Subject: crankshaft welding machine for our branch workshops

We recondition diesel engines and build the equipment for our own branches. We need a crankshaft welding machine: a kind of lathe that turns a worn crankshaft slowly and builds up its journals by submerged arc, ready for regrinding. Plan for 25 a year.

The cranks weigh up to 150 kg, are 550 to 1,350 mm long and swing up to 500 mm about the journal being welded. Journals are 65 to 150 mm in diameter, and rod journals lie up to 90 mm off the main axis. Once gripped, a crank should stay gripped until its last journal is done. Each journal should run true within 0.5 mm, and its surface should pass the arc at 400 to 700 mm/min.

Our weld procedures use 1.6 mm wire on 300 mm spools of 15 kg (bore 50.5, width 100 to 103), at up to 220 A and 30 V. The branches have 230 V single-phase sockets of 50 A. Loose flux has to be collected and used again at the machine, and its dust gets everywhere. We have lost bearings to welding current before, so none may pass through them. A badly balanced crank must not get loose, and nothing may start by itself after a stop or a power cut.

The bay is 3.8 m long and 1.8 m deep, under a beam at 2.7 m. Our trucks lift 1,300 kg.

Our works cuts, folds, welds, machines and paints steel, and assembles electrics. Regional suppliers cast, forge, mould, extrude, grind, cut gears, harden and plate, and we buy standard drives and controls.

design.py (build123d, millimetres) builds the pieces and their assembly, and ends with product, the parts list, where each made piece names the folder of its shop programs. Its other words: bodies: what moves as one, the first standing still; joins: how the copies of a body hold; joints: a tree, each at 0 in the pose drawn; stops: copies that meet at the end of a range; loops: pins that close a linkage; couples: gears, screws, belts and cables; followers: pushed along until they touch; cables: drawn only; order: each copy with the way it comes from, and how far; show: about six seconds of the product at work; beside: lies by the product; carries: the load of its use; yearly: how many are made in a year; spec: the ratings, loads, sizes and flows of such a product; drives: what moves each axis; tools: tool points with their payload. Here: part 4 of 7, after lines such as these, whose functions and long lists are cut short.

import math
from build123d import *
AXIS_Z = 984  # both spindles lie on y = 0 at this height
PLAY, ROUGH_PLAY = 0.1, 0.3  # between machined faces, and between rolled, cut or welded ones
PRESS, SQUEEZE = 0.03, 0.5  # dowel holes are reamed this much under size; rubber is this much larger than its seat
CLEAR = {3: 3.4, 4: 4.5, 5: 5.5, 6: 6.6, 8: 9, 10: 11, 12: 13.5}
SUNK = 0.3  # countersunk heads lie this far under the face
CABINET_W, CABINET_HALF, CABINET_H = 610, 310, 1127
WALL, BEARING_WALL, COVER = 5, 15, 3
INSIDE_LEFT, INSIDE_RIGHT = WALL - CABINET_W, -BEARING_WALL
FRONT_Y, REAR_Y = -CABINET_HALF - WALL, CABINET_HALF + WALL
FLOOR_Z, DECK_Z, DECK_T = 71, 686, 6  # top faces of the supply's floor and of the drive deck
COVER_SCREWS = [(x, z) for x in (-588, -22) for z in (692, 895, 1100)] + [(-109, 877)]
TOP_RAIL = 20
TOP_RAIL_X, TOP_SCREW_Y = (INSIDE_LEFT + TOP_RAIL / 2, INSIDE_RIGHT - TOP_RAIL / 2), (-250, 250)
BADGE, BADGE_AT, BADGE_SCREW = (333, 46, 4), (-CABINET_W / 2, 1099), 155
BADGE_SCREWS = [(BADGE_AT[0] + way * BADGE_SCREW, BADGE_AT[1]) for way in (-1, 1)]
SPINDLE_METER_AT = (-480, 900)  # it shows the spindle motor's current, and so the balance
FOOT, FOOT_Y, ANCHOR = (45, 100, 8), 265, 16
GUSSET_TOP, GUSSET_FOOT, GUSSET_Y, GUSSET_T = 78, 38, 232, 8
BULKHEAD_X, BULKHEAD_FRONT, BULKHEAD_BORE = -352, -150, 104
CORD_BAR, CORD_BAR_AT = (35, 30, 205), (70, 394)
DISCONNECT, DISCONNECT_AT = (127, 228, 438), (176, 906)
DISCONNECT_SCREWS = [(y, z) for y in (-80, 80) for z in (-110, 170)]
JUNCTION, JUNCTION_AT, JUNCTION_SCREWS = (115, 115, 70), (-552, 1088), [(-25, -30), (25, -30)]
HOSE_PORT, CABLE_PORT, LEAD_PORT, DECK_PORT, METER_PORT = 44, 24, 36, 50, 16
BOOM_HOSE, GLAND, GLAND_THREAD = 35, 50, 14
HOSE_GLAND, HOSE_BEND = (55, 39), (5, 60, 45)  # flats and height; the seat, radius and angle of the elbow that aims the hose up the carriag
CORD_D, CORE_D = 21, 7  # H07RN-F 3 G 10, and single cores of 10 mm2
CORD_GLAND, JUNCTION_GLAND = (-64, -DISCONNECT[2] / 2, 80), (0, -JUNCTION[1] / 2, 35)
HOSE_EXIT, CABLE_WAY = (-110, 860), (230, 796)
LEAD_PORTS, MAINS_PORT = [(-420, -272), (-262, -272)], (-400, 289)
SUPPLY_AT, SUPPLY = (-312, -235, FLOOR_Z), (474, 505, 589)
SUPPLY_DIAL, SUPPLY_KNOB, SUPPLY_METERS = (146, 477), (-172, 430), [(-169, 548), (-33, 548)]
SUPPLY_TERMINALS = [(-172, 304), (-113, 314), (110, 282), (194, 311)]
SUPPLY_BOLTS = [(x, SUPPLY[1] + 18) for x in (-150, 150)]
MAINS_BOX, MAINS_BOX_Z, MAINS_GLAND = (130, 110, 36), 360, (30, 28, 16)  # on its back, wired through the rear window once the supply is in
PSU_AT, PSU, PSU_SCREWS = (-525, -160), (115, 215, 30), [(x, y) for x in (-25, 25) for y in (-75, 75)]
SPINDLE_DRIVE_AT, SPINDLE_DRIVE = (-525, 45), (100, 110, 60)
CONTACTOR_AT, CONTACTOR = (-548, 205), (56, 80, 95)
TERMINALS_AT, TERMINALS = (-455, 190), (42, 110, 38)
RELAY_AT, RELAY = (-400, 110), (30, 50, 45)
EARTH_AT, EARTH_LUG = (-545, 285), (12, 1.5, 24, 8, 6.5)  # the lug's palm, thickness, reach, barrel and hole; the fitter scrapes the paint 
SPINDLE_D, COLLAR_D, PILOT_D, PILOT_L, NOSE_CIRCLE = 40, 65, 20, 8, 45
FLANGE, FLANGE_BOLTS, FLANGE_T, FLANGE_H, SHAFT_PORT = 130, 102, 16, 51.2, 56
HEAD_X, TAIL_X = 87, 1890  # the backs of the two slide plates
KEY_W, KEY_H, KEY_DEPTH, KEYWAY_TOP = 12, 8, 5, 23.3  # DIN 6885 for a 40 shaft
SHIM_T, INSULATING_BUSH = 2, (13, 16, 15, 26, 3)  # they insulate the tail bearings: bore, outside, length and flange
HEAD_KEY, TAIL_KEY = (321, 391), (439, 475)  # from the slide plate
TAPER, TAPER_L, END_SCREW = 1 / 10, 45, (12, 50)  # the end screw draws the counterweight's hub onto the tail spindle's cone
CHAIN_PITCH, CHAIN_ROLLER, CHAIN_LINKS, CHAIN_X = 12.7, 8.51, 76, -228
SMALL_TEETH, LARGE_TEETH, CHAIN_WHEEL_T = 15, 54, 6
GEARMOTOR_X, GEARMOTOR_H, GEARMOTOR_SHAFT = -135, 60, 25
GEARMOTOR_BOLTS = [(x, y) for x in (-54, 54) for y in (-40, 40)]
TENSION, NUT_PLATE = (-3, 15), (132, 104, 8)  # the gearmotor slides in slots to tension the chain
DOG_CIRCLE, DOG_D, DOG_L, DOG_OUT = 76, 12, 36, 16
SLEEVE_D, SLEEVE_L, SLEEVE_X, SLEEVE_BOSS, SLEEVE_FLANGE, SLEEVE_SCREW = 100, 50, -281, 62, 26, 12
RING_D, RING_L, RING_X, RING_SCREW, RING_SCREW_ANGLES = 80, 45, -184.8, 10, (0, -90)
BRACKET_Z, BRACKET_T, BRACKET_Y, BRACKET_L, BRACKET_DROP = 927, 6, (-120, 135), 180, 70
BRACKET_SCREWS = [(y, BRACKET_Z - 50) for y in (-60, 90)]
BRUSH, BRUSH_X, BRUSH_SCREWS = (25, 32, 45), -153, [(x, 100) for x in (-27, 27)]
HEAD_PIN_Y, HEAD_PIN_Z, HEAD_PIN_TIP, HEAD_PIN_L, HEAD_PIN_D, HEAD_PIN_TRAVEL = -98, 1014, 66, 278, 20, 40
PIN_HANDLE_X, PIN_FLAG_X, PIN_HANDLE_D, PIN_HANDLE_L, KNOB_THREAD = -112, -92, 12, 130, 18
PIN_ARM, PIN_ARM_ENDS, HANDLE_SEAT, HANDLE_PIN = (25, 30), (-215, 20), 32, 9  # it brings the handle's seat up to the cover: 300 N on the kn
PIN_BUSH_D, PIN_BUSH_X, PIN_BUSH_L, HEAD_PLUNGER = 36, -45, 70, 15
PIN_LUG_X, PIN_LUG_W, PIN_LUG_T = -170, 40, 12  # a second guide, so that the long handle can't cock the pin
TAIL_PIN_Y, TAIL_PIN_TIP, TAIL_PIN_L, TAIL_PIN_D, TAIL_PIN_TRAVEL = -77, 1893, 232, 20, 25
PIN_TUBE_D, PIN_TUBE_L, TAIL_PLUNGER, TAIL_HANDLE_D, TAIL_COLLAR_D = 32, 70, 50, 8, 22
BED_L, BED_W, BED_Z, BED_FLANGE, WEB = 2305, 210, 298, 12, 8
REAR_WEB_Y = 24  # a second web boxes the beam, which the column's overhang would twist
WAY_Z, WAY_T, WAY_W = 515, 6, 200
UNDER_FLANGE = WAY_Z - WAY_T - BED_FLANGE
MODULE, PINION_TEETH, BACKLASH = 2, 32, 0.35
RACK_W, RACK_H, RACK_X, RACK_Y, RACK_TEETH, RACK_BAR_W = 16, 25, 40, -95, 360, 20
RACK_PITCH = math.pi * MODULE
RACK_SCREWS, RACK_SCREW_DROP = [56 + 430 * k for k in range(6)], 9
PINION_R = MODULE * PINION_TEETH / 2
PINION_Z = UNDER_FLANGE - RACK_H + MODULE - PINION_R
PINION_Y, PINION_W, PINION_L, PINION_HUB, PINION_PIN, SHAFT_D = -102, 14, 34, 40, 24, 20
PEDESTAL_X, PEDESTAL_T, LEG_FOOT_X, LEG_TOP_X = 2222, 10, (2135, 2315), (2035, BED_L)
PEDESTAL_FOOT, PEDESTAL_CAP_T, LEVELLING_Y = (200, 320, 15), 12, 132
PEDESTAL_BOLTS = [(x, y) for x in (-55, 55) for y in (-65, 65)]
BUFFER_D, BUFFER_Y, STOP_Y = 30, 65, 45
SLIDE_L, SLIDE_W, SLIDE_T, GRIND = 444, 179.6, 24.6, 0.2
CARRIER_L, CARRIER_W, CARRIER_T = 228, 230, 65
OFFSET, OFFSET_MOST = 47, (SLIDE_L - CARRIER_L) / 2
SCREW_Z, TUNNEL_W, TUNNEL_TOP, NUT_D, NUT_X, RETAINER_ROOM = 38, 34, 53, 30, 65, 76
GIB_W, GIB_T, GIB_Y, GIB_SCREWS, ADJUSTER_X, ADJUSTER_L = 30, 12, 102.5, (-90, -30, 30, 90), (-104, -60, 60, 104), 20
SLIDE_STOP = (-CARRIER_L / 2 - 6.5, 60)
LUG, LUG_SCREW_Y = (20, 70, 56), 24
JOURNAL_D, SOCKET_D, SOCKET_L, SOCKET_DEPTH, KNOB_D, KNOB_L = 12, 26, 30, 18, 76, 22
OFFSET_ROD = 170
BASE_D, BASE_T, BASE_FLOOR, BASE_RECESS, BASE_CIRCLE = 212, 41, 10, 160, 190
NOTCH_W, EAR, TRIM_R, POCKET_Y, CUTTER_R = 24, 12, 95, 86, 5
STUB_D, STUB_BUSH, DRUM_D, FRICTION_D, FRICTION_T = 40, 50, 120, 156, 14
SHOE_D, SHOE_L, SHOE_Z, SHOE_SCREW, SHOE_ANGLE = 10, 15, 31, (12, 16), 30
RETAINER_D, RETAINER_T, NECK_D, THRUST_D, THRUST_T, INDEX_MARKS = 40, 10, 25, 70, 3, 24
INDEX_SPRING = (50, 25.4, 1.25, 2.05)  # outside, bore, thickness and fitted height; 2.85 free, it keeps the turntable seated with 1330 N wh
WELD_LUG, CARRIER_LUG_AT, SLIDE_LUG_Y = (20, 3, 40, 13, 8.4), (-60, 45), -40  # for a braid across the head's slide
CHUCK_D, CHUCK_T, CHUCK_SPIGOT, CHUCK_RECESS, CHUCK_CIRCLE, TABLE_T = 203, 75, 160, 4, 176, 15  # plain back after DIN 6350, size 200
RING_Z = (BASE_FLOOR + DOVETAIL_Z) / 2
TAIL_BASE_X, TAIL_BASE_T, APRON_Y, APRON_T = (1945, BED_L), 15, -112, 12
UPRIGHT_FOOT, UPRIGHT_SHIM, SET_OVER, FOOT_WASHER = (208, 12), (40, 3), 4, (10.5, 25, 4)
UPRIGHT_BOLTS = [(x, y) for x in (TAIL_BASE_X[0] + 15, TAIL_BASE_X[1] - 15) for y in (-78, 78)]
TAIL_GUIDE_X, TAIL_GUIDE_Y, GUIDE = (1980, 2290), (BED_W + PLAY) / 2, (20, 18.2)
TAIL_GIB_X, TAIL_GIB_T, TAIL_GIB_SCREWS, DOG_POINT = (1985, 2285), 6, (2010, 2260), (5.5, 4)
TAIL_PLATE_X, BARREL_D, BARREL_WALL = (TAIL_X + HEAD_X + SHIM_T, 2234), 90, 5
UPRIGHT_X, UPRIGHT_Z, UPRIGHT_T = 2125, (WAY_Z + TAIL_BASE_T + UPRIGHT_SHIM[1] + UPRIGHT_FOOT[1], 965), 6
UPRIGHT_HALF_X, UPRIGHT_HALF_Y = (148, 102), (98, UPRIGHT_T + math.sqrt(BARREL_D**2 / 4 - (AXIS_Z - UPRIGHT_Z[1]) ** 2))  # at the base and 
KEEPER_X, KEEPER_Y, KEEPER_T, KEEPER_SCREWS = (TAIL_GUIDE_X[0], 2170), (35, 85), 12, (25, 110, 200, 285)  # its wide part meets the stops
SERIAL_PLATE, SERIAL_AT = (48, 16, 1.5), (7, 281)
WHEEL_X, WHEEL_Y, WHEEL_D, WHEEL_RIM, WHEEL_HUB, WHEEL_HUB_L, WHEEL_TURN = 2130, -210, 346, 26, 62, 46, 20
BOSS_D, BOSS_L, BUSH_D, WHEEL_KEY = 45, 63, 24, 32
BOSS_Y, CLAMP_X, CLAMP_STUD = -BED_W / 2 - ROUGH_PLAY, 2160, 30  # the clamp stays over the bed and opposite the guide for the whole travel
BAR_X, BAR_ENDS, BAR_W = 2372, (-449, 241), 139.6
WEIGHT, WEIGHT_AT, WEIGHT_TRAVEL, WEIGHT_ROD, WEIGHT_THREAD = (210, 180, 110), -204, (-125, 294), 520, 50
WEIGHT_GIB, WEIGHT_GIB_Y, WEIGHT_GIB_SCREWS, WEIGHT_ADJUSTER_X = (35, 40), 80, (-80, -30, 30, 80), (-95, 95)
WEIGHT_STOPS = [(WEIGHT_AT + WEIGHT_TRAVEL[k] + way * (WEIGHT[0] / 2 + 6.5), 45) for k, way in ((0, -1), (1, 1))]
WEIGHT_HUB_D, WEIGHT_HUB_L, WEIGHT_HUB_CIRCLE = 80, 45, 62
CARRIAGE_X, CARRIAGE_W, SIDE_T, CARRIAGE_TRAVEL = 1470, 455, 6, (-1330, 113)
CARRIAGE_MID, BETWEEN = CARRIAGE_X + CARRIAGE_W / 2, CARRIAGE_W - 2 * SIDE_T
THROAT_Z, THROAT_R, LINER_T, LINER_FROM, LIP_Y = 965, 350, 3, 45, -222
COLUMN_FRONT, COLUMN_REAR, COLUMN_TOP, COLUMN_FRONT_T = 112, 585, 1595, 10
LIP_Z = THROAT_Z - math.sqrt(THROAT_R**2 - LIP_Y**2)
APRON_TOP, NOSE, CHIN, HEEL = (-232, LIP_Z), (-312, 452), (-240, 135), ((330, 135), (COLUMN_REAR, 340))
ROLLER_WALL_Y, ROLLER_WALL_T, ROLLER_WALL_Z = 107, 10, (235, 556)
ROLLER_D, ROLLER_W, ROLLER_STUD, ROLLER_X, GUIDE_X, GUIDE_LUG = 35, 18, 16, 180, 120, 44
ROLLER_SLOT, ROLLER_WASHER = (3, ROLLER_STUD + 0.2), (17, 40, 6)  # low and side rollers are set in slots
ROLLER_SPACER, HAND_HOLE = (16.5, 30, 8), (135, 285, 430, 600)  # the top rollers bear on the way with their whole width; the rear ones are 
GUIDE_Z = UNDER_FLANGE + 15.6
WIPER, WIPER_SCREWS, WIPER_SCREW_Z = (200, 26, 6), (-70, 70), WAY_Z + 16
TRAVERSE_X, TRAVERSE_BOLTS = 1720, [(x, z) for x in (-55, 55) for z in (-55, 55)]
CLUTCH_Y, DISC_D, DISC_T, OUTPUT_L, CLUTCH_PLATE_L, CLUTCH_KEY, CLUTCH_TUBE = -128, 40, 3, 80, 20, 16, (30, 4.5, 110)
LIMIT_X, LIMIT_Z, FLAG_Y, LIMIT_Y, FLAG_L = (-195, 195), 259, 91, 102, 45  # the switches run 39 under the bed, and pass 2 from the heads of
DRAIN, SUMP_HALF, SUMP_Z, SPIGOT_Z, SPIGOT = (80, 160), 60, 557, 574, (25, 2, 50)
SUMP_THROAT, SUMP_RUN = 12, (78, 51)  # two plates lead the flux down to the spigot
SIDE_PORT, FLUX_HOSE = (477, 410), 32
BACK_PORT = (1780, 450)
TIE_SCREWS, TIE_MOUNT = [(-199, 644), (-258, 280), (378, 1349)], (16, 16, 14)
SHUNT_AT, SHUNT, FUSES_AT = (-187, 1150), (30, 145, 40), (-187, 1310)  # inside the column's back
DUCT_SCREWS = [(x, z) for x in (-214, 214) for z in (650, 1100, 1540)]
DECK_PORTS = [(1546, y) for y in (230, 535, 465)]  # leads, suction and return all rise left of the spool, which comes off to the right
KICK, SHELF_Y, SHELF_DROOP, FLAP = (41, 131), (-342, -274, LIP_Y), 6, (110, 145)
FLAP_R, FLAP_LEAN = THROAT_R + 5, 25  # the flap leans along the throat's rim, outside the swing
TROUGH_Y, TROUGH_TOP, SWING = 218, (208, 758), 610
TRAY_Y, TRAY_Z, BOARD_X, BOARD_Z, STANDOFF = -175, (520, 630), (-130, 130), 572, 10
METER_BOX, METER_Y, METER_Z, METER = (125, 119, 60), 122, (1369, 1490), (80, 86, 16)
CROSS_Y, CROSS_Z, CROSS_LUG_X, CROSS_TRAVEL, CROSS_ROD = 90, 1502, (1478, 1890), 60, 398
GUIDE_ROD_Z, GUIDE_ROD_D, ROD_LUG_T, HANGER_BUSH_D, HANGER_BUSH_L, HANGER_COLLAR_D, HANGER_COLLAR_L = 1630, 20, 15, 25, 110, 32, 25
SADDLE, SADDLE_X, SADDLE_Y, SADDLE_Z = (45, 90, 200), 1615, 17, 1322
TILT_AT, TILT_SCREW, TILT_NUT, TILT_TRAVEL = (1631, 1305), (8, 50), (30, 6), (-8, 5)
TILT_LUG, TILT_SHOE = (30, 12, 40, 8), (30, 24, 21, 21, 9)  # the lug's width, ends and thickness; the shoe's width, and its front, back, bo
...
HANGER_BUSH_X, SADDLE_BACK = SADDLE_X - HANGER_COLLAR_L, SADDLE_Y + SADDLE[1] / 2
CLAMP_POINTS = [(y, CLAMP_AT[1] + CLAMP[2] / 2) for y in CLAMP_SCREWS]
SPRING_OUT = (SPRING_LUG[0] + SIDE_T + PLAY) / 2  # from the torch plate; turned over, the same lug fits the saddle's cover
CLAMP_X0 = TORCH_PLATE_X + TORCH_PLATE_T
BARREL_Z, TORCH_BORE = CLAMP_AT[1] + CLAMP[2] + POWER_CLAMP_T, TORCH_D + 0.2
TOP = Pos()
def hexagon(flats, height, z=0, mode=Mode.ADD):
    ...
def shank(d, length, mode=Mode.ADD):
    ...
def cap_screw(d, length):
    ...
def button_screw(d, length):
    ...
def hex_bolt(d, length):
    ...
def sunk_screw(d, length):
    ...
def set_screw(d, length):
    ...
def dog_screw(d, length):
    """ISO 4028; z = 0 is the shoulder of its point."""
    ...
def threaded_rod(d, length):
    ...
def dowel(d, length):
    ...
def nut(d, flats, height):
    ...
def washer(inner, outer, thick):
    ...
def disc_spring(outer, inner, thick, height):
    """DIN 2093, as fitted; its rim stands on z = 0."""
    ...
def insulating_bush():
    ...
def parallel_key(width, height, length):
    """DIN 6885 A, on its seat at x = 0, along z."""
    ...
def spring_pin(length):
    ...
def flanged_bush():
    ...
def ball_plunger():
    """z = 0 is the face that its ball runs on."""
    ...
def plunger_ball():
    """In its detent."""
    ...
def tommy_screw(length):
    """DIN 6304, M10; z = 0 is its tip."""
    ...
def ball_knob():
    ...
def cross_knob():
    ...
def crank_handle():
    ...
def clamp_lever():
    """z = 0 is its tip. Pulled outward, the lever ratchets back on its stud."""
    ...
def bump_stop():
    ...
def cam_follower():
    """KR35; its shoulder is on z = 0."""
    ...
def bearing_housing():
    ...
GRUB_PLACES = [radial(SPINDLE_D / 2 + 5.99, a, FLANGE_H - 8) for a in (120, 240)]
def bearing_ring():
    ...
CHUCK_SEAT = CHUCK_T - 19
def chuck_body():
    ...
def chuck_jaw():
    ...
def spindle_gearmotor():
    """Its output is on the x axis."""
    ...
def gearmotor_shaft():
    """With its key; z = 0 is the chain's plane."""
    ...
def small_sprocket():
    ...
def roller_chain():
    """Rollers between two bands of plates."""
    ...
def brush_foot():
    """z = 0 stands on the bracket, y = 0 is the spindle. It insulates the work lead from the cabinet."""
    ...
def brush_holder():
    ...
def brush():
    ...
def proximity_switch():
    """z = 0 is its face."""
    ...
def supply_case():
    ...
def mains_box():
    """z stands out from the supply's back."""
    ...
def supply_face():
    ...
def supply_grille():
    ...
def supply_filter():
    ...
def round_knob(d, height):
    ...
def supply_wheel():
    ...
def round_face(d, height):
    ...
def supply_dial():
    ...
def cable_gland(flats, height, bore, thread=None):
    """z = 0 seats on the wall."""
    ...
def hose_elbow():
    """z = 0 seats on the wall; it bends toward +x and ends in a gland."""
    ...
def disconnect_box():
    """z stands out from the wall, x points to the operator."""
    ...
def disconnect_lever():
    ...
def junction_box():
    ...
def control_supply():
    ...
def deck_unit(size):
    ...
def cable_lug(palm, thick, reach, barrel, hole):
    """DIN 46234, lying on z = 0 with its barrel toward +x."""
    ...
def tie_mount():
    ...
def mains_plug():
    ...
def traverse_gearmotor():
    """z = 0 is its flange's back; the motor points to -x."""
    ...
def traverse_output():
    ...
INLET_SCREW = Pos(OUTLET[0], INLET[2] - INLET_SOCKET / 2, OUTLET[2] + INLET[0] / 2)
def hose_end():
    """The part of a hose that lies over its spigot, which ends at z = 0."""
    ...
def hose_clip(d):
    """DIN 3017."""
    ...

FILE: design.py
def pilot_lamp():
    with BuildPart() as lamp:
        turned((0, -28), (12, -28), (12, 0), (18, 0), (18, 4), (14, 5), (10, 11), (0, 12))
    return lamp.part


def standoff():
    with BuildPart() as post:
        hexagon(5.5, STANDOFF)
        shank(3, 6)
        drilled(3, 7, (0, 0, STANDOFF))
    return post.part


def cable_cleat():
    with BuildPart() as cleat:
        bar(20, 38, 23)
        boss(17, 20, side(-10, 0, 12), mode=CUT)
        drilled(4, 10, *[aim((0, y, 0), DOWN) for y in (-13, 13)])
    return cleat.part


def grommet(d, wall):
    with BuildPart() as bushing:
        turned((d - 4, -wall), (d - 1, -wall), (d + SQUEEZE, 1 - wall), (d + SQUEEZE, 0), (d + 6, 0), (d + 6, 2), (d - 4, 2))
    return bushing.part


def filler_cap():
    with BuildPart() as cap:
        turned((0, -FILLER_DEPTH), (FILLER - 1, -FILLER_DEPTH), (FILLER + SQUEEZE, 2 - FILLER_DEPTH), (FILLER + SQUEEZE, 0), (FILLER + 16, 0), (FILLER + 16, 3), (0, 3))
    return cap.part


def vacuum_drum():
    """z = 0 is the top of its stand."""
    r = VACUUM_D / 2
    with BuildPart() as drum:
        turned((0, DRUM_FOOT), (VACUUM_D - 60, DRUM_FOOT), (VACUUM_D - 14, DRUM_FOOT + 9), (VACUUM_D, DRUM_FOOT + 29), (VACUUM_D, DRUM_SEAM), (VACUUM_D - 5, DRUM_SEAM), (VACUUM_D - 5, DRUM_RIM),
               (VACUUM_D + 8, DRUM_RIM), (VACUUM_D + 8, DRUM_RIM + 14), (VACUUM_D - 10, DRUM_RIM + 22), (0, DRUM_RIM + 30))
        boss(88, 10, Pos(0, 0, DRUM_RIM + 24))  # the elbow's flange
        with BuildSketch(Plane.XY.offset(525)):
            Circle(32)
        revolve(axis=Axis((45, 0, 525), BACK), revolution_arc=90)
        boss(68, 45, side(CUFF[0] - 45, 0, VACUUM_INLET - STAND[2]))
        boss(52, 55, radial(r - 10, -10, 140))  # outlet, with its collar
        boss(66, 16, radial(r - 10, -10, 140))
        seams = range(-120, 240, 52)
        with Locations(*[Rot(0, 0, a) * Pos(r, 0, sum(DRUM_SCREWS) / 2) for a in seams]):  # ribs and screws of the motor case
            Box(5, 14, DRUM_SCREWS[1] - DRUM_SCREWS[0] + 20)
        boss(11, 8, *[radial(r - 2, a, z) for a in seams for z in DRUM_SCREWS])
        with Locations(*[Rot(0, 0, -192) * Pos(r, 0, z) for z in range(*DRUM_SCREWS, 14)]):  # louvres
            Box(10, 60, 6)
    return drum.part


def vacuum_latch():
    """x = 0 lies on the drum, z = 0 under the lid's rim."""
    with BuildPart() as latch:
        with BuildSketch(Plane.YZ):
            Polygon((-5, -62), (5, -62), (8, -30), (13, -26), (13, -8), (5, -4), (-5, -4), (-13, -8), (-13, -26), (-8, -30), align=None)
        extrude(amount=9)
        block(6.5, 9.5, -5, 5, -8, 12)  # its hook
        boss(5, 32, aim((6, -16, -16), BACK))
    return latch.part


def vacuum_plate():
    with BuildPart() as plate:
        folded(roll_line(VACUUM_D / 2 - 2.5, 1, -10, 10), 1, DRUM_SEAM + 25, DRUM_SEAM + 50)
    return plate.part


def vacuum_cuff():
    """It narrows the inlet to the hose; z = 0 meets the inlet."""
    _, length, d = CUFF
    bore = SPIGOT[0] - 2 * SPIGOT[1]
    with BuildPart() as cuff:
        turned((bore, 0), (d, 0), (d, 0.6 * length), (d - 6, 0.6 * length + 3), (d - 6, length - 12), (d - 2, length - 12), (d - 2, length), (SPIGOT[0], length), (SPIGOT[0], length + 35), (bore, length + 35))
    return cuff.part


def vacuum_base():
    with BuildPart() as base:
        with BuildSketch():
            RectangleRounded(190, 190, 8)
            holes(CLEAR[6], STAND_SCREWS)
        extrude(amount=6)
        boss(170, DRUM_FOOT)
    return base.part


# Where things stand

def copies(piece, *places):
    return [place * piece for place in places]


def on(place, points, z=0, way=UP):
    """Places at points of a plane, z above it."""
    return [place * aim((x, y, z), way) for x, y in points]


def lifted(places, z):
    return [place * Pos(0, 0, z) for place in places]


def both(places, *inner):
    return [place * part for place in places for part in inner]


def meshed(x, angle):
    """The way of the pinion's tooth that is nearest to this angle above +x, when the pinion stands at x on the rack."""
    step = 360 / PINION_TEETH
    gap = RACK_X + (round((x - RACK_X) / RACK_PITCH - 0.5) + 0.5) * RACK_PITCH
    first = 90 - math.degrees((gap - x) / PINION_R)
    return Vector(RIGHT).rotate(Axis.Y, -first - step * round((angle - first) / step))


def leaning(at, run, across, thick):
    """For a plate whose outer face runs through that point and whose inner edge stands on that level."""
    lift = thick * math.hypot(*run[:2]) / Vector(run).length
    return Pos(0, 0, lift) * slope(at, run, across) * Pos(0, 0, -thick)


HALF_TURN, FLIP = Rot(0, 0, 180), Rot(180, 0, 0)
COVER_FACE, DECK = front(FRONT_Y - COVER), Pos(0, 0, DECK_Z)
SPINDLE_METER = COVER_FACE * Pos(*SPINDLE_METER_AT)
DISCONNECT_PLACE, JUNCTION_PLACE = aim((-CABINET_W, *DISCONNECT_AT), LEFT, FORE), aim((JUNCTION_AT[0], REAR_Y, JUNCTION_AT[1]), BACK, LEFT)
SUPPLY_PLACE = Pos(*SUPPLY_AT)
SUPPLY_FACE = SUPPLY_PLACE * front(-2)
MAINS_PLACE = aim((MAINS_PORT[0], SUPPLY_AT[1] + SUPPLY[1], FLOOR_Z + MAINS_BOX_Z), BACK, LEFT)
MAINS_ENTRY = MAINS_PLACE * aim((0, MAINS_BOX[1] / 2, (MAINS_BOX[2] - SHEET) / 2), BACK, RIGHT)
CHAIN = aim((CHAIN_X, GEARMOTOR_Y, GEARMOTOR_Z), RIGHT, (0, -GEARMOTOR_Y, AXIS_Z - GEARMOTOR_Z))
SMALL_WHEEL = CHAIN * Rot(0, 0, SMALL_TURN)
BRUSH_PLACE = Pos(BRUSH_X, 0, BRACKET_Z)

HEAD, TAIL, BAR = aim((HEAD_X, 0, AXIS_Z), RIGHT, FORE), aim((TAIL_X, 0, AXIS_Z), LEFT, UP), aim((BAR_X, 0, AXIS_Z), RIGHT, UP)
HEADS = [HEAD, TAIL]
CARRIERS = both(HEADS, Pos(OFFSET, 0, 0))
BASES = [carrier * Pos(0, 0, CARRIER_T) * Rot(0, 0, turn) for carrier, turn in zip(CARRIERS, (90, 0))]
TABLES = [base * Pos(0, 0, BASE_T) * Rot(0, 0, turn) for base, turn in zip(BASES, (-60, 270))]
CHUCKS, RINGS = lifted(TABLES, TABLE_T), lifted(BASES, RING_Z)
SHOES = both(BASES, *[Rot(0, 0, SHOE_ANGLE + 120 * k) * aim((BASE_D / 2 - SHOE_SCREW[1], 0, SHOE_Z), RIGHT, UP) for k in range(3)])
UNDER_BASES = both(BASES, aim((0, 0, 0), DOWN))
RETAINERS, BRAID_LUGS = lifted(UNDER_BASES, NECK_L), [CARRIERS[0] * CARRIER_LUG, HEAD * SLIDE_LUG]
LUGS = both(HEADS, Pos(SLIDE_L / 2, 0, 0)) + [BAR * Pos(BAR_ENDS[1], 0, 0)]
JOURNALS = both(LUGS, aim((0, 0, SCREW_Z), RIGHT, UP)) + [aim((CROSS_LUG_X[1], CROSS_Y, CROSS_Z), RIGHT, FORE)]
KNOBS, RODS = lifted(JOURNALS, KNOB_Z), lifted(JOURNALS, SOCKET_DEPTH - SOCKET_L)
WEIGHT_PLACE = BAR * Pos(WEIGHT_AT, 0, 0)
SLIDE_LOCK = aim((0, -SLIDE_W / 2, SLIDE_T / 2), FORE, RIGHT)
BEARINGS = [aim((x, 0, AXIS_Z), way, FORE) for x, way in ((0, RIGHT), (BULKHEAD_X, LEFT), (TAIL_PLATE_X[0] - SHIM_T, LEFT), (TAIL_PLATE_X[1] + BEARING_WALL + SHIM_T, RIGHT))]
HEAD_BOLTS, TAIL_BOLTS = (both(pair, *on(TOP, square(FLANGE_BOLTS), FLANGE_T)) for pair in (BEARINGS[:2], BEARINGS[2:]))
CHAIN_WHEEL = HEAD * Pos(0, 0, CHAIN_X + CHAIN_WHEEL_T / 2 - HEAD_X) * Rot(0, 0, DOG_TURN)
SLEEVE, SLIP_RING = HEAD * Pos(0, 0, SLEEVE_X - HEAD_X), HEAD * Pos(0, 0, RING_X - HEAD_X) * Rot(0, 0, -90)
PIN_BUSH, PIN_TUBE = aim((PIN_BUSH_X, HEAD_PIN_Y, HEAD_PIN_Z), RIGHT, UP), aim((TAIL_PLATE_X[0] + BEARING_WALL, TAIL_PIN_Y, AXIS_Z), RIGHT, UP)
PLUNGERS = [PIN_BUSH * radial(HEAD_PIN_D / 2, 0, HEAD_PLUNGER), PIN_TUBE * radial(TAIL_PIN_D / 2, 0, TAIL_PLUNGER)]
PIN_ARM_PLACE = Pos(PIN_HANDLE_X, HEAD_PIN_Y, HEAD_PIN_Z)
HANDLE_END = PIN_ARM_PLACE * front(PIN_ARM_ENDS[0] + HANDLE_SEAT - PIN_HANDLE_L)

PINION_SHAFTS = [aim((x, PINION_Y, PINION_Z), FORE, meshed(x, WHEEL_TURN)) for x in (WHEEL_X, TRAVERSE_X)]
HANDWHEEL = PINION_SHAFTS[0] * Pos(0, 0, PINION_Y - WHEEL_Y)
TRAVERSE = front(-ROLLER_WALL_Y - ROLLER_WALL_T, TRAVERSE_X, PINION_Z)
LEAN_X, LEAN_Y = (a - b for a, b in (UPRIGHT_HALF_X, UPRIGHT_HALF_Y))
UPRIGHT_SIDES = [leaning((UPRIGHT_X, way * UPRIGHT_HALF_Y[0], UPRIGHT_Z[0]), (0, -way * LEAN_Y, UPRIGHT_H), (-way, 0, 0), UPRIGHT_T) for way in (-1, 1)]
GIB_BACK, UPRIGHT_SEATS = -TAIL_GUIDE_Y - TAIL_GIB_T, on(TOP, UPRIGHT_BOLTS, UPRIGHT_Z[0])

MIDDLE = Pos(CARRIAGE_MID, 0, 0)
CARRIAGE_END = CARRIAGE_X + CARRIAGE_W
GUIDE_LUGS = [Pos(CARRIAGE_MID + x, way * GUIDE_Y, GUIDE_Z) * Rot(0, 0, 90 - 90 * way) for way in (-1, 1) for x in (-GUIDE_X, GUIDE_X)]
ROLLERS = [aim((CARRIAGE_MID + x, way * (ROLLER_WALL_Y - ROLLER_SPACER[2]), TOP_ROLLER_Z[way]), (0, -way, 0)) for way in (-1, 1) for x in (-ROLLER_X, ROLLER_X)]
ROLLERS += [aim((CARRIAGE_MID + x, -ROLLER_WALL_Y, LOW_ROLLER_Z), BACK) for x in (-ROLLER_X, ROLLER_X)] + both(GUIDE_LUGS, FLIP)
ROLLER_NUTS = [roller * aim((0, 0, -ROLLER_WALL_T - (ROLLER_SPACER if k < 4 else ROLLER_WASHER)[2]), DOWN) for k, roller in enumerate(ROLLERS)]
COLUMN_INSIDE = front(COLUMN_REAR - WALL, CARRIAGE_MID)
WIPER_PLACES = [aim((CARRIAGE_X, 0, 0), LEFT, FORE), side(CARRIAGE_END)]
FACE = slope((CARRIAGE_MID, *NOSE), FACE_RUN)
FACE_BACK, TRAY = FACE * Pos(0, 0, -COVER), front(TRAY_Y - COVER, CARRIAGE_MID)
TROUGH_END = slope((0, -TROUGH_Y, TROUGH_Z), TROUGH_RUN) * Pos(0, 0, -LINER_T)
METERS = [front(METER_Y, CARRIAGE_X - METER_BOX[0] / 2, z) for z in METER_Z]
CLAMP_PLACE, TORCH = Pos(CLAMP_X0, *CLAMP_AT), Pos(TORCH_X, TORCH_Y, TORCH_TOP)
BARREL, VALVE, UNION = Pos(TORCH_X, TORCH_Y, BARREL_Z), Pos(TORCH_X, FLUX_Y, FLUX_Z), Pos(TORCH_X, FLUX_Y, FLUX_Z - SIDE_T - UNION_L) * Rot(0, 0, -90)
ROD_LUG_X = (HANGER_BUSH_X - CROSS_TRAVEL - ROD_LUG_T, HANGER_BUSH_X + HANGER_BUSH_L + CROSS_TRAVEL)

ON_LAMINATE = on(side(CLAMP_X0), CLAMP_POINTS, CLAMP[0]) + on(side(TORCH_PLATE_X, FEEDER_Y, FEEDER_Z), FEEDER_SCREWS)
SPOOL_PLACE, HOPPER = side(*SPOOL_AT), Pos(*HOPPER_AT, HOPPER_Z[0])
HOPPER_FLOOR = HOPPER * Pos(0, 0, -HOPPER_DROP - SHEET - 0.5)
SPIGOTS = [aim((CARRIAGE_MID, SUMP_HALF + SHEET / 2, SPIGOT_Z), BACK, RIGHT), HOPPER_FLOOR * FLIP, *[aim((x, HOPPER_AT[1] + HOPPER_HALF, HOPPER_PORT_Z), BACK, UP) for x in HOPPER_PORT_X]]
CUFF_PLACE = side(VACUUM_AT[0] + CUFF[0], VACUUM_AT[1], VACUUM_INLET)
HOSE_ENDS = lifted(SPIGOTS, SPIGOT[2]) + [VALVE * Pos(0, 0, VALVE_H) * Rot(0, 0, 90), CUFF_PLACE * Pos(0, 0, CUFF[1] + 35)]
POWER_PLACE, NUT_ARM_PLACE = Pos(TORCH_X, TORCH_Y, BARREL_Z - POWER_CLAMP_T), side(SADDLE_X + SADDLE[0] + PLAY, CROSS_Y, GUIDE_ROD_Z)
TILT_PLACE, TILT_SHOE_PLACE = aim((TILT_AT[0], SADDLE_BACK, TILT_AT[1]), BACK, LEFT), Pos(TILT_AT[0], COLUMN_FRONT, TILT_AT[1])
THRUST_PLACES = [front(CROSS_Y - 20, x, z) for x, z in THRUST_SCREWS]
BRAKE_PLACE, NOZZLE = SPOOL_PLACE * Pos(0, 0, SPOOL[1] + FELT_T), Pos(TORCH_X, FLUX_Y, NOZZLE_TOP)
FEED_HEAD, FLUX_EAR = side(TORCH_PLATE_X - INSULATOR_T, FEEDER_Y, FEEDER_Z), side(TORCH_PLATE_X - SIDE_T, *FLUX_PIVOT)
WIRE_GUIDE_PLACE = aim((TORCH_X, TORCH_Y, FEEDER_Z + INLET[2] - INLET_SOCKET), DOWN, LEFT)
SPRING_ENDS = [Pos(CLAMP_X0 + SPRING_OUT, SPRING_Y, SADDLE_TOP) * Rot(0, 180, 0), Pos(CLAMP_X0 + SPRING_OUT, SPRING_Y, SADDLE_TOP + SPRING_L)]
NAME_PLATE = front(HOOD_FRONT, CARRIAGE_MID, PLATE_Z)
GLANDS = [aim((HOSE_EXIT[0], REAR_Y, HOSE_EXIT[1]), BACK, UP), aim((CARRIAGE_X, *SIDE_PORT), LEFT, UP)]
CORD_GLANDS = [DISCONNECT_PLACE * aim(CORD_GLAND, FORE), JUNCTION_PLACE * aim(JUNCTION_GLAND, FORE)]
STAY_PLACES = [aim((HOPPER_AT[0] + way * HOPPER_HALF, y, STAY_Z), (way, 0, 0), BACK) for way in (-1, 1) for y in STAY_Y]
BOOM_SPAN = Vector(BOOM_FEET[1]) - Vector(BOOM_FEET[0])
BOOM_RISE = math.degrees(math.acos((BOOM_SPAN.length**2 + BOOM_L[0] ** 2 - BOOM_L[1] ** 2) / (2 * BOOM_SPAN.length * BOOM_L[0])))
BOOM_TOP = Vector(BOOM_FEET[0]) + BOOM_SPAN.normalized().rotate(Axis.Z, BOOM_RISE) * BOOM_L[0]
BOOM_ARMS = [aim((x, BOOM_Y + k * BOOM_BAR[1], z), BACK, (BOOM_TOP.X - x, 0, BOOM_TOP.Y - z)) for k, (x, z) in enumerate(BOOM_FEET)]
ELBOW = BOOM_ARMS[1] * Pos(BOOM_L[1], 0, 0)
STRAPS = [BOOM_ARMS[1] * Pos(x, 0, BOOM_BAR[1]) for x in STRAP_X]
VACUUM = Pos(*VACUUM_AT, STAND[2])

if __name__ == "__main__":
    assembly = Compound(children=[
        side(INSIDE_RIGHT) * make_right_wall(),  # Right wall-1
        side(-CABINET_W) * make_left_wall(),  # Left wall-1
        front(-CABINET_HALF) * make_front_frame(),  # Front frame-1
        front(REAR_Y) * make_rear_wall(),  # Rear wall-1
        Pos(0, 0, FLOOR_Z - DECK_T) * make_supply_floor(),  # Supply floor-1
        Pos(0, 0, DECK_Z - DECK_T) * make_drive_deck(),  # Drive deck-1
        side(BULKHEAD_X) * make_bulkhead(),  # Bulkhead-1
        *copies(make_top_rail(), *[front(0, x, CABINET_H - TOP_RAIL / 2) for x in TOP_RAIL_X]),  # Top rail
        *copies(make_foot(), *[Pos(x, y, 0) for x in (-CABINET_W - FOOT[0] / 2, FOOT[0] / 2) for y in (-FOOT_Y, FOOT_Y)]),  # Foot
        slope((0, -GUSSET_Y, FOOT[2]), GUSSET_RUN) * make_gusset(),  # Gusset-1
        slope((0, GUSSET_Y, FOOT[2]), (0, -GUSSET_RUN.Y, GUSSET_RUN.Z)) * Pos(0, 0, -GUSSET_T) * make_gusset(),  # Gusset-2
        front(CORD_BAR_AT[0] + CORD_BAR[2], -CABINET_W - CORD_BAR[0] / 2, CORD_BAR_AT[1]) * make_cord_bar(),  # Cord bar-1
        front(FRONT_Y) * make_front_cover(),  # Front cover-1
        *copies(button_screw(5, 8), *on(COVER_FACE, COVER_SCREWS)),  # Cover screw
        Pos(0, 0, CABINET_H) * make_top_cover(),  # Top cover-1
        *copies(button_screw(6, 16), *[Pos(x, y, CABINET_H + COVER) for x in TOP_RAIL_X for y in TOP_SCREW_Y]),  # Top screw
        COVER_FACE * Pos(*BADGE_AT) * make_badge(),  # Badge-1
        *copies(button_screw(3, 8), *on(COVER_FACE, BADGE_SCREWS, BADGE[2])),  # Badge screw
        side(0, 0, BED_Z + BED_FLANGE / 2) * make_lower_flange(),  # Lower flange-1
        *copies(make_web(), *[front(y + WEB / 2, 0, BED_Z + BED_FLANGE) for y in (0, REAR_WEB_Y)]),  # Web
        side(0, 0, UNDER_FLANGE + BED_FLANGE / 2) * make_upper_flange(),  # Upper flange-1
        side(0, 0, WAY_Z - WAY_T / 2) * make_way(),  # Way-1
        side(RACK_X, RACK_Y + (RACK_W + RACK_BAR_W) / 2, UNDER_FLANGE - RACK_H / 2) * make_rack_bar(),  # Rack bar-1
        side(RACK_X, RACK_Y, UNDER_FLANGE - RACK_H / 2) * make_rack(),  # Rack-1
        *copies(sunk_screw(6, 30), *[front(RACK_Y - RACK_W / 2 + SUNK, RACK_X + x, UNDER_FLANGE - RACK_SCREW_DROP) for x in RACK_SCREWS]),  # Rack screw
        Pos(PEDESTAL_X, 0, 0) * make_pedestal_foot(),  # Pedestal foot-1
        *copies(make_pedestal_leg(), *[front(y, 0, PEDESTAL_FOOT[2]) for y in (PEDESTAL_T - BED_W / 2, BED_W / 2)]),  # Pedestal leg
        side(BED_L - PEDESTAL_T, 0, PEDESTAL_FOOT[2]) * make_pedestal_web(),  # Pedestal web-1
        Pos(0, 0, BED_Z - PEDESTAL_CAP_T) * make_pedestal_cap(),  # Pedestal cap-1
        *copies(hex_bolt(12, 25), *on(Pos(PEDESTAL_X, 0, BED_Z), PEDESTAL_BOLTS, BED_FLANGE)),  # Pedestal bolt
        *copies(hex_bolt(16, 35), *[Pos(PEDESTAL_X, y, 35) for y in (-LEVELLING_Y, LEVELLING_Y)]),  # Levelling bolt
        *copies(nut(16, 24, 8), *[Pos(PEDESTAL_X, y, PEDESTAL_FOOT[2]) for y in (-LEVELLING_Y, LEVELLING_Y)]),  # Levelling nut
        *copies(bump_stop(), *[Pos(x, BUFFER_Y, BED_Z + BED_FLANGE) for x in BUFFER_X]),  # Bump stop
        *copies(cap_screw(12, FLAG_L), *[aim((x, FLAG_Y, BED_Z + BED_FLANGE - FLAG_L), DOWN) for x in FLAG_X]),  # Limit flag
        *copies(nut(12, 18, 6), *[aim((x, FLAG_Y, BED_Z), DOWN) for x in FLAG_X]),  # Limit flag nut
        *copies(cap_screw(10, 10), *[aim((x, STOP_Y, UNDER_FLANGE), DOWN) for x in TAIL_STOP_X]),  # Tailstock stop

        DISCONNECT_PLACE * disconnect_box(),  # Disconnect-1
        DISCONNECT_PLACE * disconnect_lever(),  # Disconnect lever-1
        CORD_GLANDS[0] * cable_gland(36, 33, CORD_D),  # Disconnect gland-1
        JUNCTION_PLACE * junction_box(),  # Junction box-1
        CORD_GLANDS[1] * cable_gland(20, 22, 9),  # Junction gland-1
        *copies(cap_screw(6, 12), *on(DISCONNECT_PLACE, DISCONNECT_SCREWS, -WALL, DOWN), *on(JUNCTION_PLACE, JUNCTION_SCREWS, -WALL, DOWN)),  # Box screw
        aim(PLUG_AT, (-1, 0.5, 0)) * mains_plug(),  # Mains plug-1
        SUPPLY_PLACE * supply_case(),  # Welding supply-1
        SUPPLY_PLACE * supply_face(),  # Supply face-1
        SUPPLY_PLACE * supply_filter(),  # Supply filter-1
        SUPPLY_PLACE * supply_grille(),  # Supply grille-1
        SUPPLY_FACE * Pos(*SUPPLY_DIAL) * supply_wheel(),  # Supply wheel-1
        SUPPLY_FACE * Pos(*SUPPLY_DIAL, 36) * supply_dial(),  # Supply dial-1
        SUPPLY_FACE * Pos(*SUPPLY_KNOB) * round_knob(72, 32),  # Supply knob-1
        *copies(round_face(76, 12), *on(SUPPLY_FACE, SUPPLY_METERS)),  # Supply meter
        *copies(round_knob(42, 30), *on(SUPPLY_FACE, SUPPLY_TERMINALS)),  # Supply terminal
        MAINS_PLACE * mains_box(),  # Supply mains box-1
        MAINS_ENTRY * cable_gland(*MAINS_GLAND),  # Supply gland-1
        *copies(hex_bolt(6, 10), *on(SUPPLY_PLACE, SUPPLY_BOLTS, 4)),  # Supply bolt
        DECK * Pos(*PSU_AT) * control_supply(),  # Control supply-1
        *copies(cap_screw(4, 10), *on(DECK * Pos(*PSU_AT), PSU_SCREWS, -DECK_T, DOWN), *on(DECK, DECK_UNIT_SCREWS, 3)),  # Deck screw
        DECK * Pos(*SPINDLE_DRIVE_AT) * deck_unit(SPINDLE_DRIVE),  # Spindle drive-1
        DECK * Pos(*CONTACTOR_AT) * deck_unit(CONTACTOR),  # Contactor-1
        DECK * Pos(*TERMINALS_AT) * deck_unit(TERMINALS),  # Terminal strip-1
        DECK * Pos(*RELAY_AT) * deck_unit(RELAY),  # Vacuum relay-1
        DECK * Pos(*EARTH_AT) * cable_lug(*EARTH_LUG),  # Earth lug-1
        DECK * Pos(*EARTH_AT, EARTH_LUG[1]) * hex_bolt(6, 10),  # Earth bolt-1
        *copies(grommet(LEAD_PORT, DECK_T), *on(DECK, LEAD_PORTS)),  # Deck grommet
        DECK * Pos(*MAINS_PORT) * grommet(CABLE_PORT, DECK_T),  # Mains grommet-1
        *copies(grommet(CABLE_PORT, WALL), side(INSIDE_LEFT, *DISCONNECT_AT), front(CABINET_HALF, *JUNCTION_AT)),  # Wall grommet
        aim((BACK_PORT[0], COLUMN_REAR, BACK_PORT[1]), BACK) * grommet(HOSE_PORT, WALL),  # Hose grommet-1
        GLANDS[0] * cable_gland(*HOSE_GLAND, BOOM_HOSE, (GLAND, GLAND_THREAD)),  # Hose gland-1
        GLANDS[1] * hose_elbow(),  # Hose elbow-1
        *copies(nut(GLAND, 60, 5), GLANDS[0] * aim((0, 0, -WALL), DOWN, RIGHT), GLANDS[1] * aim((0, 0, -SIDE_T), DOWN, RIGHT)),  # Gland nut
        *copies(grommet(DECK_PORT, DECK_T), *on(TOP, DECK_PORTS, COLUMN_TOP)),  # Column grommet
        *copies(grommet(DECK_PORT, SHEET), *[Pos(x, HOOD_PORT_Y, HOOD_TOP) for x in HOPPER_PORT_X]),  # Hood grommet
        *copies(grommet(METER_PORT, SIDE_T), *on(side(CARRIAGE_X + SIDE_T), METER_POINTS)),  # Meter grommet

        *copies(bearing_housing(), *BEARINGS),  # Bearing housing
        *copies(bearing_ring(), *BEARINGS),  # Bearing ring
        *copies(set_screw(8, 6), *both(BEARINGS, *GRUB_PLACES)),  # Bearing grub screw
        *copies(hex_bolt(14, 30), *HEAD_BOLTS),  # Bearing bolt
        *copies(make_bearing_shim(), *lifted(BEARINGS[2:], -SHIM_T)),  # Bearing shim
        *copies(insulating_bush(), *TAIL_BOLTS),  # Insulating bush
        *copies(washer(13, 24, 2.5), *lifted(TAIL_BOLTS, INSULATING_BUSH[4])),  # Bearing washer
        *copies(hex_bolt(12, 40), *lifted(TAIL_BOLTS, INSULATING_BUSH[4] + 2.5)),  # Tail bearing bolt
        HEAD * make_head_spindle(),  # Head spindle-1
        HEAD * Pos(SPINDLE_D / 2 - KEY_DEPTH, 0, -sum(HEAD_KEY) / 2) * parallel_key(KEY_W, KEY_H, HEAD_KEY[1] - HEAD_KEY[0]),  # Sleeve key-1
        SLIP_RING * make_slip_ring(),  # Slip ring-1
        SLIP_RING * radial(SPINDLE_D / 2 + 24.99, RING_SCREW_ANGLES[0], RING_SCREW) * cap_screw(8, 25),  # Slip ring screw-1
        SLIP_RING * radial(SPINDLE_D / 2 + 19.99, RING_SCREW_ANGLES[1], RING_SCREW) * set_screw(8, 20),  # Slip ring set screw-1
        CHAIN_WHEEL * make_wheel_hub(),  # Wheel hub-1
        CHAIN_WHEEL * Pos(0, 0, -CHAIN_WHEEL_T) * make_chain_wheel(),  # Chain wheel-1
        *copies(cap_screw(6, 40), *on(SLEEVE, circle(DOG_CIRCLE, 3, DOG_TURN + 30), SLEEVE_L - SLEEVE_FLANGE, DOWN)),  # Chain wheel screw
        SLEEVE * make_drive_sleeve(),  # Drive sleeve-1
        *copies(dowel(DOG_D, DOG_L), *on(SLEEVE, circle(DOG_CIRCLE, 3, DOG_TURN), SLEEVE_L + DOG_OUT - DOG_L)),  # Drive pin
        SLEEVE * radial(SPINDLE_D / 2 + 9.99, -90, SLEEVE_SCREW) * set_screw(8, 10),  # Sleeve screw-1
        Pos(GEARMOTOR_X, GEARMOTOR_Y, GEARMOTOR_Z) * spindle_gearmotor(),  # Spindle gearmotor-1
        DECK * Pos(GEARMOTOR_X, GEARMOTOR_Y, -DECK_T - NUT_PLATE[2]) * make_nut_plate(),  # Nut plate-1
        *copies(hex_bolt(8, 25), *on(DECK * Pos(GEARMOTOR_X, GEARMOTOR_Y), GEARMOTOR_BOLTS, 10)),  # Gearmotor bolt
        SMALL_WHEEL * gearmotor_shaft(),  # Gearmotor shaft-1
        SMALL_WHEEL * small_sprocket(),  # Small sprocket-1
        SMALL_WHEEL * radial(22.5, 90, 16) * set_screw(6, 10),  # Sprocket screw-1
        CHAIN * roller_chain(),  # Chain-1
        front(0, INSIDE_RIGHT, BRACKET_Z) * make_brush_bracket(),  # Brush bracket-1
        *copies(hex_bolt(8, 16), *[aim((INSIDE_RIGHT - BRACKET_T, y, z), LEFT) for y, z in BRACKET_SCREWS]),  # Bracket bolt
        side(PIN_LUG_X, HEAD_PIN_Y, HEAD_PIN_Z) * make_pin_lug(),  # Pin lug-1
        BRUSH_PLACE * brush_foot(),  # Brush foot-1
        BRUSH_PLACE * brush_holder(),  # Brush holder-1
        BRUSH_PLACE * brush(),  # Brush-1
        *copies(cap_screw(6, 12), *on(BRUSH_PLACE, BRUSH_SCREWS, 6)),  # Brush screw
        *copies(proximity_switch(), Pos(*SENSOR_AT[0], BRACKET_Z + 2), Pos(*SENSOR_AT[1], BRACKET_Z + 29), *[front(LIMIT_Y, CARRIAGE_MID + x, LIMIT_Z) for x in LIMIT_X]),  # Proximity switch
        *copies(nut(12, 18, 6), *on(TOP, SENSOR_AT, BRACKET_Z - BRACKET_T, DOWN), *[aim((CARRIAGE_MID + x, ROLLER_WALL_Y + ROLLER_WALL_T, LIMIT_Z), BACK) for x in LIMIT_X]),  # Sensor nut
        PIN_BUSH * make_pin_bush(),  # Pin bush-1
        aim((HEAD_PIN_TIP, HEAD_PIN_Y, HEAD_PIN_Z), LEFT, FORE) * make_head_pin(),  # Head pin-1
        PIN_ARM_PLACE * make_pin_arm(),  # Pin arm-1
        *copies(spring_pin(PIN_ARM[1]), *on(PIN_ARM_PLACE, ARM_CROSS_PINS)),  # Arm cross pin
        HANDLE_END * make_pin_handle(),  # Pin handle-1
        HANDLE_END * Pos(0, 0, -KNOB_THREAD) * ball_knob(),  # Ball knob-1
        aim((*SENSOR_AT[1], HEAD_PIN_Z - 50), DOWN) * cap_screw(6, 65),  # Pin flag-1
        Pos(*SENSOR_AT[1], HEAD_PIN_Z + (HEAD_PIN_D - 0.05) / 2) * nut(6, 10, 3),  # Flag nut-1
        *copies(ball_plunger(), *PLUNGERS),  # Ball plunger
        *copies(plunger_ball(), *PLUNGERS),  # Plunger ball

        *copies(make_slide_plate(), *HEADS),  # Slide plate
        *copies(sunk_screw(10, 40), *both(HEADS, *on(TOP, circle(NOSE_CIRCLE, 4, 45), SLIDE_T - SUNK))),  # Nose screw
        *copies(cap_screw(8, 20), *both(HEADS, Pos(*SLIDE_STOP, SLIDE_T)), *on(BAR, WEIGHT_STOPS, SLIDE_T)),  # Slide stop
        *copies(make_carrier(), *CARRIERS),  # Carrier
        *copies(make_gib(), *both(CARRIERS, TOP, HALF_TURN)),  # Gib
        *copies(sunk_screw(8, 30), *both(CARRIERS, *on(TOP, GIB_POINTS, SUNK - GIB_T, DOWN))),  # Gib screw
        *copies(set_screw(6, ADJUSTER_L), *lifted(both(CARRIERS, *ADJUSTERS) + both([WEIGHT_PLACE, WEIGHT_PLACE * HALF_TURN], *WEIGHT_ADJUSTERS), ADJUSTER_L)),  # Gib adjuster
        *copies(cable_lug(*WELD_LUG), *BRAID_LUGS),  # Braid lug
        *copies(hex_bolt(8, 16), *lifted(BRAID_LUGS, WELD_LUG[1])),  # Braid bolt
        CARRIERS[0] * SLIDE_LOCK * Pos(0, 0, 25) * set_screw(10, 25),  # Head slide lock-1
        *copies(tommy_screw(40), CARRIERS[1] * SLIDE_LOCK, WEIGHT_PLACE * aim((0, BAR_W / 2, SLIDE_T / 2), BACK, (1, 0, 2)), aim((TORCH_PLATE_X, LEG_Y, LOCK_Z), LEFT, BACK)),  # Tommy screw
        *copies(make_offset_nut(), *both(CARRIERS, Pos(NUT_X, 0, 0))),  # Offset nut
        *copies(make_screw_lug(), *LUGS),  # Screw lug
        *copies(cap_screw(8, 35), *both(LUGS, *lug_screws(LUG[0]))),  # Lug screw
        *copies(make_screw_journal(), *JOURNALS),  # Screw journal
        *copies(threaded_rod(16, OFFSET_ROD), *RODS[:2]),  # Offset screw

        RODS[2] * threaded_rod(16, WEIGHT_ROD),  # Weight screw-1
        RODS[3] * threaded_rod(16, CROSS_ROD),  # Cross screw-1
        *copies(set_screw(5, 5), *both(JOURNALS, radial(SOCKET_D / 2, 0, 9 - SOCKET_L)), BARREL * radial(TORCH_D / 2 + 5, 0, 25), FEED_HEAD * INLET_SCREW),  # Grub screw
        *copies(make_screw_knob(), *KNOBS[:3]),  # Screw knob
        KNOBS[3] * cross_knob(),  # Cross knob-1
        *copies(set_screw(6, 8), *both(KNOBS, radial(JOURNAL_D / 2 + 7.98, 0, 6))),  # Knob grub screw
        *copies(washer(8.4, 16, 1.6), *lifted(KNOBS, KNOB_L)),  # Knob washer
        *copies(hex_bolt(8, 12), *lifted(KNOBS, KNOB_L + 1.6)),  # Knob bolt
        *copies(make_chuck_base(), *BASES),  # Chuck base
        *copies(sunk_screw(10, 60), *both(CARRIERS, *on(TOP, circle(BASE_CIRCLE, 4, 45), SLOT_H + SUNK, DOWN))),  # Base screw
        *copies(make_index_bush(), *BASES),  # Index bush
        *copies(make_friction_ring(), *RINGS),  # Friction ring
        *copies(cap_screw(8, 25), *both(RINGS, radial((DRUM_D - PLAY) / 2 + 25, 0, 0))),  # Index lock
        *copies(dowel(8, 40), *both(RINGS, radial(DRUM_D / 2 + 1, 90, 0))),  # Trim arm
        *copies(set_screw(8, 20), *both(RINGS, *[aim((way * 24, TRIM_R, 0), (way, 0, 0)) for way in (-1, 1)])),  # Trim screw
        *copies(make_turntable(), *TABLES),  # Turntable
        *copies(make_clamp_shoe(), *SHOES),  # Clamp shoe
        *copies(set_screw(*SHOE_SCREW), *both(BASES, *SHOE_SCREWS)),  # Shoe screw
        *copies(make_thrust_washer(), *UNDER_BASES),  # Thrust washer
        *copies(disc_spring(*INDEX_SPRING), *lifted(UNDER_BASES, THRUST_T)),  # Index spring
        *copies(make_retainer(), *RETAINERS),  # Retainer
        *copies(sunk_screw(12, 30), *lifted(RETAINERS, RETAINER_T - SUNK)),  # Retainer screw
        *copies(chuck_body(), *CHUCKS),  # Chuck
        *copies(chuck_jaw(), *both(CHUCKS, *[Rot(0, 0, a) for a in (0, 120, 240)])),  # Chuck jaw
        *copies(cap_screw(10, 70), *both(CHUCKS, *on(TOP, circle(CHUCK_CIRCLE, 3, 60), CHUCK_SEAT))),  # Chuck screw

        Pos(0, 0, WAY_Z) * make_tail_base(),  # Tail base-1
        *copies(make_upright_shim(), *[Pos(x, 0, WAY_Z + TAIL_BASE_T) * turn for x, turn in zip(TAIL_BASE_X, (TOP, HALF_TURN))]),  # Upright shim
        Pos(0, 0, UPRIGHT_Z[0] - UPRIGHT_FOOT[1]) * make_upright_foot(),  # Upright foot-1
        *copies(washer(*FOOT_WASHER), *UPRIGHT_SEATS),  # Upright washer
        *copies(hex_bolt(10, 30), *lifted(UPRIGHT_SEATS, FOOT_WASHER[2])),  # Upright bolt
        *copies(make_upright_side(), *UPRIGHT_SIDES),  # Upright side
        UPRIGHT_SIDES[0] * Pos(*SERIAL_AT, UPRIGHT_T) * make_serial_plate(),  # Serial plate-1
        *copies(make_upright_end(), *[leaning((UPRIGHT_X + way * UPRIGHT_HALF_X[0], 0, UPRIGHT_Z[0]), (-way * LEAN_X, 0, UPRIGHT_H), (0, way, 0), UPRIGHT_T) for way in (-1, 1)]),  # Upright end
        side(TAIL_PLATE_X[0] + BEARING_WALL, 0, AXIS_Z) * make_barrel(),  # Barrel-1
        side(TAIL_PLATE_X[0], 0, AXIS_Z) * make_pin_plate(),  # Pin plate-1
        side(TAIL_PLATE_X[1], 0, AXIS_Z) * make_bearing_plate(),  # Bearing plate-1
        PIN_TUBE * make_pin_tube(),  # Pin tube-1
        aim((TAIL_PIN_TIP, TAIL_PIN_Y, AXIS_Z), RIGHT, DOWN) * make_tail_pin(),  # Tail pin-1
        aim((TAIL_HANDLE_X, TAIL_PIN_Y, AXIS_Z + TAIL_PIN_D / 2), DOWN) * dowel(TAIL_HANDLE_D, 80),  # Tail pin handle-1
        front(APRON_Y) * make_tail_apron(),  # Tail apron-1
        front(BOSS_Y, WHEEL_X, PINION_Z) * make_wheel_boss(),  # Wheel boss-1
        front(TAIL_GUIDE_Y + GUIDE[0], TAIL_GUIDE_X[0], WAY_Z) * make_tail_guide(),  # Tail guide-1
        front(-TAIL_GUIDE_Y, 0, CLAMP_Z) * make_tail_gib(),  # Tail gib-1
        *copies(dog_screw(8, 25), *[front(GIB_BACK, x, CLAMP_Z) for x in TAIL_GIB_SCREWS]),  # Tail gib screw
        *copies(nut(8, 13, 4), *[front(APRON_Y - APRON_T, x, CLAMP_Z) for x in TAIL_GIB_SCREWS], FLUX_EAR * Pos(0, 0, SIDE_T + TORCH_PLATE_T), TILT_SHOE_PLACE * front(-TILT_SHOE[1])),  # Jam nut
        Pos(0, 0, WAY_Z - GUIDE[1] - KEEPER_T) * make_keeper(),  # Keeper-1
        *copies(hex_bolt(8, 25), *on(TOP, KEEPER_POINTS, WAY_Z - GUIDE[1] - KEEPER_T, DOWN)),  # Keeper bolt
        aim((CLAMP_X, GIB_BACK, CLAMP_Z), FORE, (1, 0, 0.7)) * clamp_lever(),  # Clamp lever-1
        *copies(flanged_bush(), aim((WHEEL_X, BOSS_Y, PINION_Z), BACK), front(BOSS_Y - BOSS_L, WHEEL_X, PINION_Z), TRAVERSE, PIN_BUSH * Pos(0, 0, PIN_BUSH_L), side(PIN_LUG_X + PIN_LUG_T, HEAD_PIN_Y, HEAD_PIN_Z)),  # Flanged bush
        *copies(make_pinion(), *both(PINION_SHAFTS, FLIP)),  # Pinion
        *copies(spring_pin(PINION_HUB), *both(PINION_SHAFTS, radial(0, 0, -PINION_PIN))),  # Spring pin
        PINION_SHAFTS[0] * make_wheel_shaft(),  # Wheel shaft-1
        PINION_SHAFTS[0] * Pos(SHAFT_D / 2 - 3.5, 0, WHEEL_SEAT + 7 + WHEEL_KEY / 2) * parallel_key(6, 6, WHEEL_KEY),  # Handwheel key-1
        HANDWHEEL * make_handwheel(),  # Handwheel-1
        HANDWHEEL * radial(SHAFT_D / 2 + 19.98, 45, 0) * set_screw(6, 20),  # Handwheel screw-1
        HANDWHEEL * Pos(HANDLE_R, 0, HANDLE_PAD) * crank_handle(),  # Crank handle-1
        TAIL * make_tail_spindle(),  # Tail spindle-1
        TAIL * Pos(SPINDLE_D / 2 - KEY_DEPTH, 0, -sum(TAIL_KEY) / 2) * parallel_key(KEY_W, KEY_H, TAIL_KEY[1] - TAIL_KEY[0]),  # Weight key-1
        BAR * make_weight_hub(),  # Weight hub-1
        BAR * make_weight_bar(),  # Weight bar-1
        BAR * Pos(0, 0, SLIDE_T - SUNK) * sunk_screw(*END_SCREW),  # Spindle end screw-1
        *copies(sunk_screw(8, 40), *on(BAR, circle(WEIGHT_HUB_CIRCLE, 4, 45), SLIDE_T - SUNK)),  # Weight bar screw
        WEIGHT_PLACE * make_counterweight(),  # Counterweight-1
        *copies(make_weight_gib(), WEIGHT_PLACE, WEIGHT_PLACE * HALF_TURN),  # Weight gib
        *copies(cap_screw(8, 55), *on(WEIGHT_PLACE, [(x, y) for y in (-WEIGHT_GIB_Y, WEIGHT_GIB_Y) for x in WEIGHT_GIB_SCREWS], SLOT_H - WEIGHT_GIB[1], DOWN)),  # Weight gib screw

        side(CARRIAGE_X) * make_left_side(),  # Left side-1
        side(CARRIAGE_END - SIDE_T) * make_right_side(),  # Right side-1
        front(-ROLLER_WALL_Y, CARRIAGE_MID) * make_front_roller_wall(),  # Front roller wall-1
        front(ROLLER_WALL_Y + ROLLER_WALL_T, CARRIAGE_MID) * make_rear_roller_wall(),  # Rear roller wall-1
        *copies(make_guide_lug(), *GUIDE_LUGS),  # Guide lug
        *copies(cam_follower(), *ROLLERS),  # Cam follower
        *copies(make_roller_spacer(), *lifted(ROLLERS[:4], -ROLLER_SPACER[2])),  # Roller spacer
        *copies(washer(*ROLLER_WASHER), *lifted(ROLLER_NUTS[4:], -ROLLER_WASHER[2])),  # Follower washer
        *copies(nut(16, 24, 8), *ROLLER_NUTS),  # Follower nut
        side(CARRIAGE_MID, 0, THROAT_Z) * make_throat_liner(),  # Throat liner-1
        side(CARRIAGE_MID, 0, SUMP_Z) * make_sump(),  # Sump-1
        *copies(make_sump_slope(), *[slope((CARRIAGE_MID + way * SUMP_THROAT, 0, SUMP_Z + SHEET / 2), (way * SUMP_RUN[0], 0, SUMP_RUN[1]), (0, -way, 0)) for way in (-1, 1)]),  # Sump slope
        *copies(make_spigot(), *SPIGOTS),  # Spigot
        *copies(hose_end(), *HOSE_ENDS),  # Hose end
        *copies(hose_clip(FLUX_HOSE), *HOSE_ENDS),  # Hose clip
        front(COLUMN_FRONT + COLUMN_FRONT_T, CARRIAGE_MID) * make_column_front(),  # Column front-1
        front(COLUMN_REAR, CARRIAGE_MID) * make_column_back(),  # Column back-1
        Pos(0, 0, COLUMN_TOP - DECK_T) * make_column_top(),  # Column top-1
        COLUMN_INSIDE * Pos(*SHUNT_AT) * deck_unit(SHUNT),  # Shunt-1
        COLUMN_INSIDE * Pos(*FUSES_AT) * deck_unit(RELAY),  # Meter fuses-1
        *copies(cap_screw(4, 8), *on(COLUMN_INSIDE, COLUMN_UNIT_SCREWS, 3), *on(TRAY, STRIP_SCREWS, 3)),  # Unit screw
        *copies(tie_mount(), *on(side(CARRIAGE_X + SIDE_T), TIE_SCREWS)),  # Tie mount
        *copies(button_screw(5, 12), *on(side(CARRIAGE_X), TIE_SCREWS, 0, DOWN)),  # Tie screw
        Pos(CARRIAGE_MID, COLUMN_REAR, 0) * make_rear_duct(),  # Rear duct-1
        *copies(button_screw(5, 8), *[aim((CARRIAGE_MID + x, COLUMN_REAR + SHEET, z), BACK) for x, z in DUCT_SCREWS]),  # Duct screw
        slope((CARRIAGE_MID, *CHIN), KICK_RUN) * Pos(0, 0, -WALL) * make_kick_plate(),  # Kick plate-1
        Pos(CARRIAGE_MID, 0, CHIN[1] + KICK[0]) * make_carriage_floor(),  # Carriage floor-1
        slope((CARRIAGE_MID, *HEEL[0]), HEEL_RUN) * make_heel_plate(),  # Heel plate-1
        side(CARRIAGE_MID, 0, LIP_Z) * make_shelf(),  # Shelf-1
        Pos(CARRIAGE_END, 0, THROAT_Z) * Rot(FLAP_LEAN, 0, 0) * front(FLAP_R + COVER, 0, -FLAP[1] / 2) * make_spatter_flap(),  # Spatter flap-1
        *copies(make_wiper(), *WIPER_PLACES),  # Wiper
        *copies(make_wiper_strip(), *lifted(WIPER_PLACES, WIPER[2])),  # Wiper strip
        *copies(button_screw(5, 14), *both(WIPER_PLACES, *[Pos(y, WIPER_SCREW_Z, WIPER[2] + SHEET) for y in WIPER_SCREWS])),  # Wiper screw
        TRAVERSE * traverse_gearmotor(),  # Traverse gearmotor-1
        *copies(cap_screw(6, 16), *on(TRAVERSE, TRAVERSE_BOLTS, 8)),  # Traverse bolt
        PINION_SHAFTS[1] * make_traverse_shaft(),  # Traverse shaft-1
        front(CLUTCH_Y - DISC_T, TRAVERSE_X, PINION_Z) * traverse_output(),  # Traverse output-1
        *copies(washer(SHAFT_D + 0.2, DISC_D, DISC_T), *[front(y, TRAVERSE_X, PINION_Z) for y in (CLUTCH_Y, CLUTCH_Y - DISC_T - OUTPUT_L)]),  # Friction disc
        PINION_SHAFTS[1] * Pos(SHAFT_D / 2 - 3.5, 0, CLUTCH_KEY_Z) * parallel_key(6, 6, CLUTCH_KEY),  # Traverse key-1
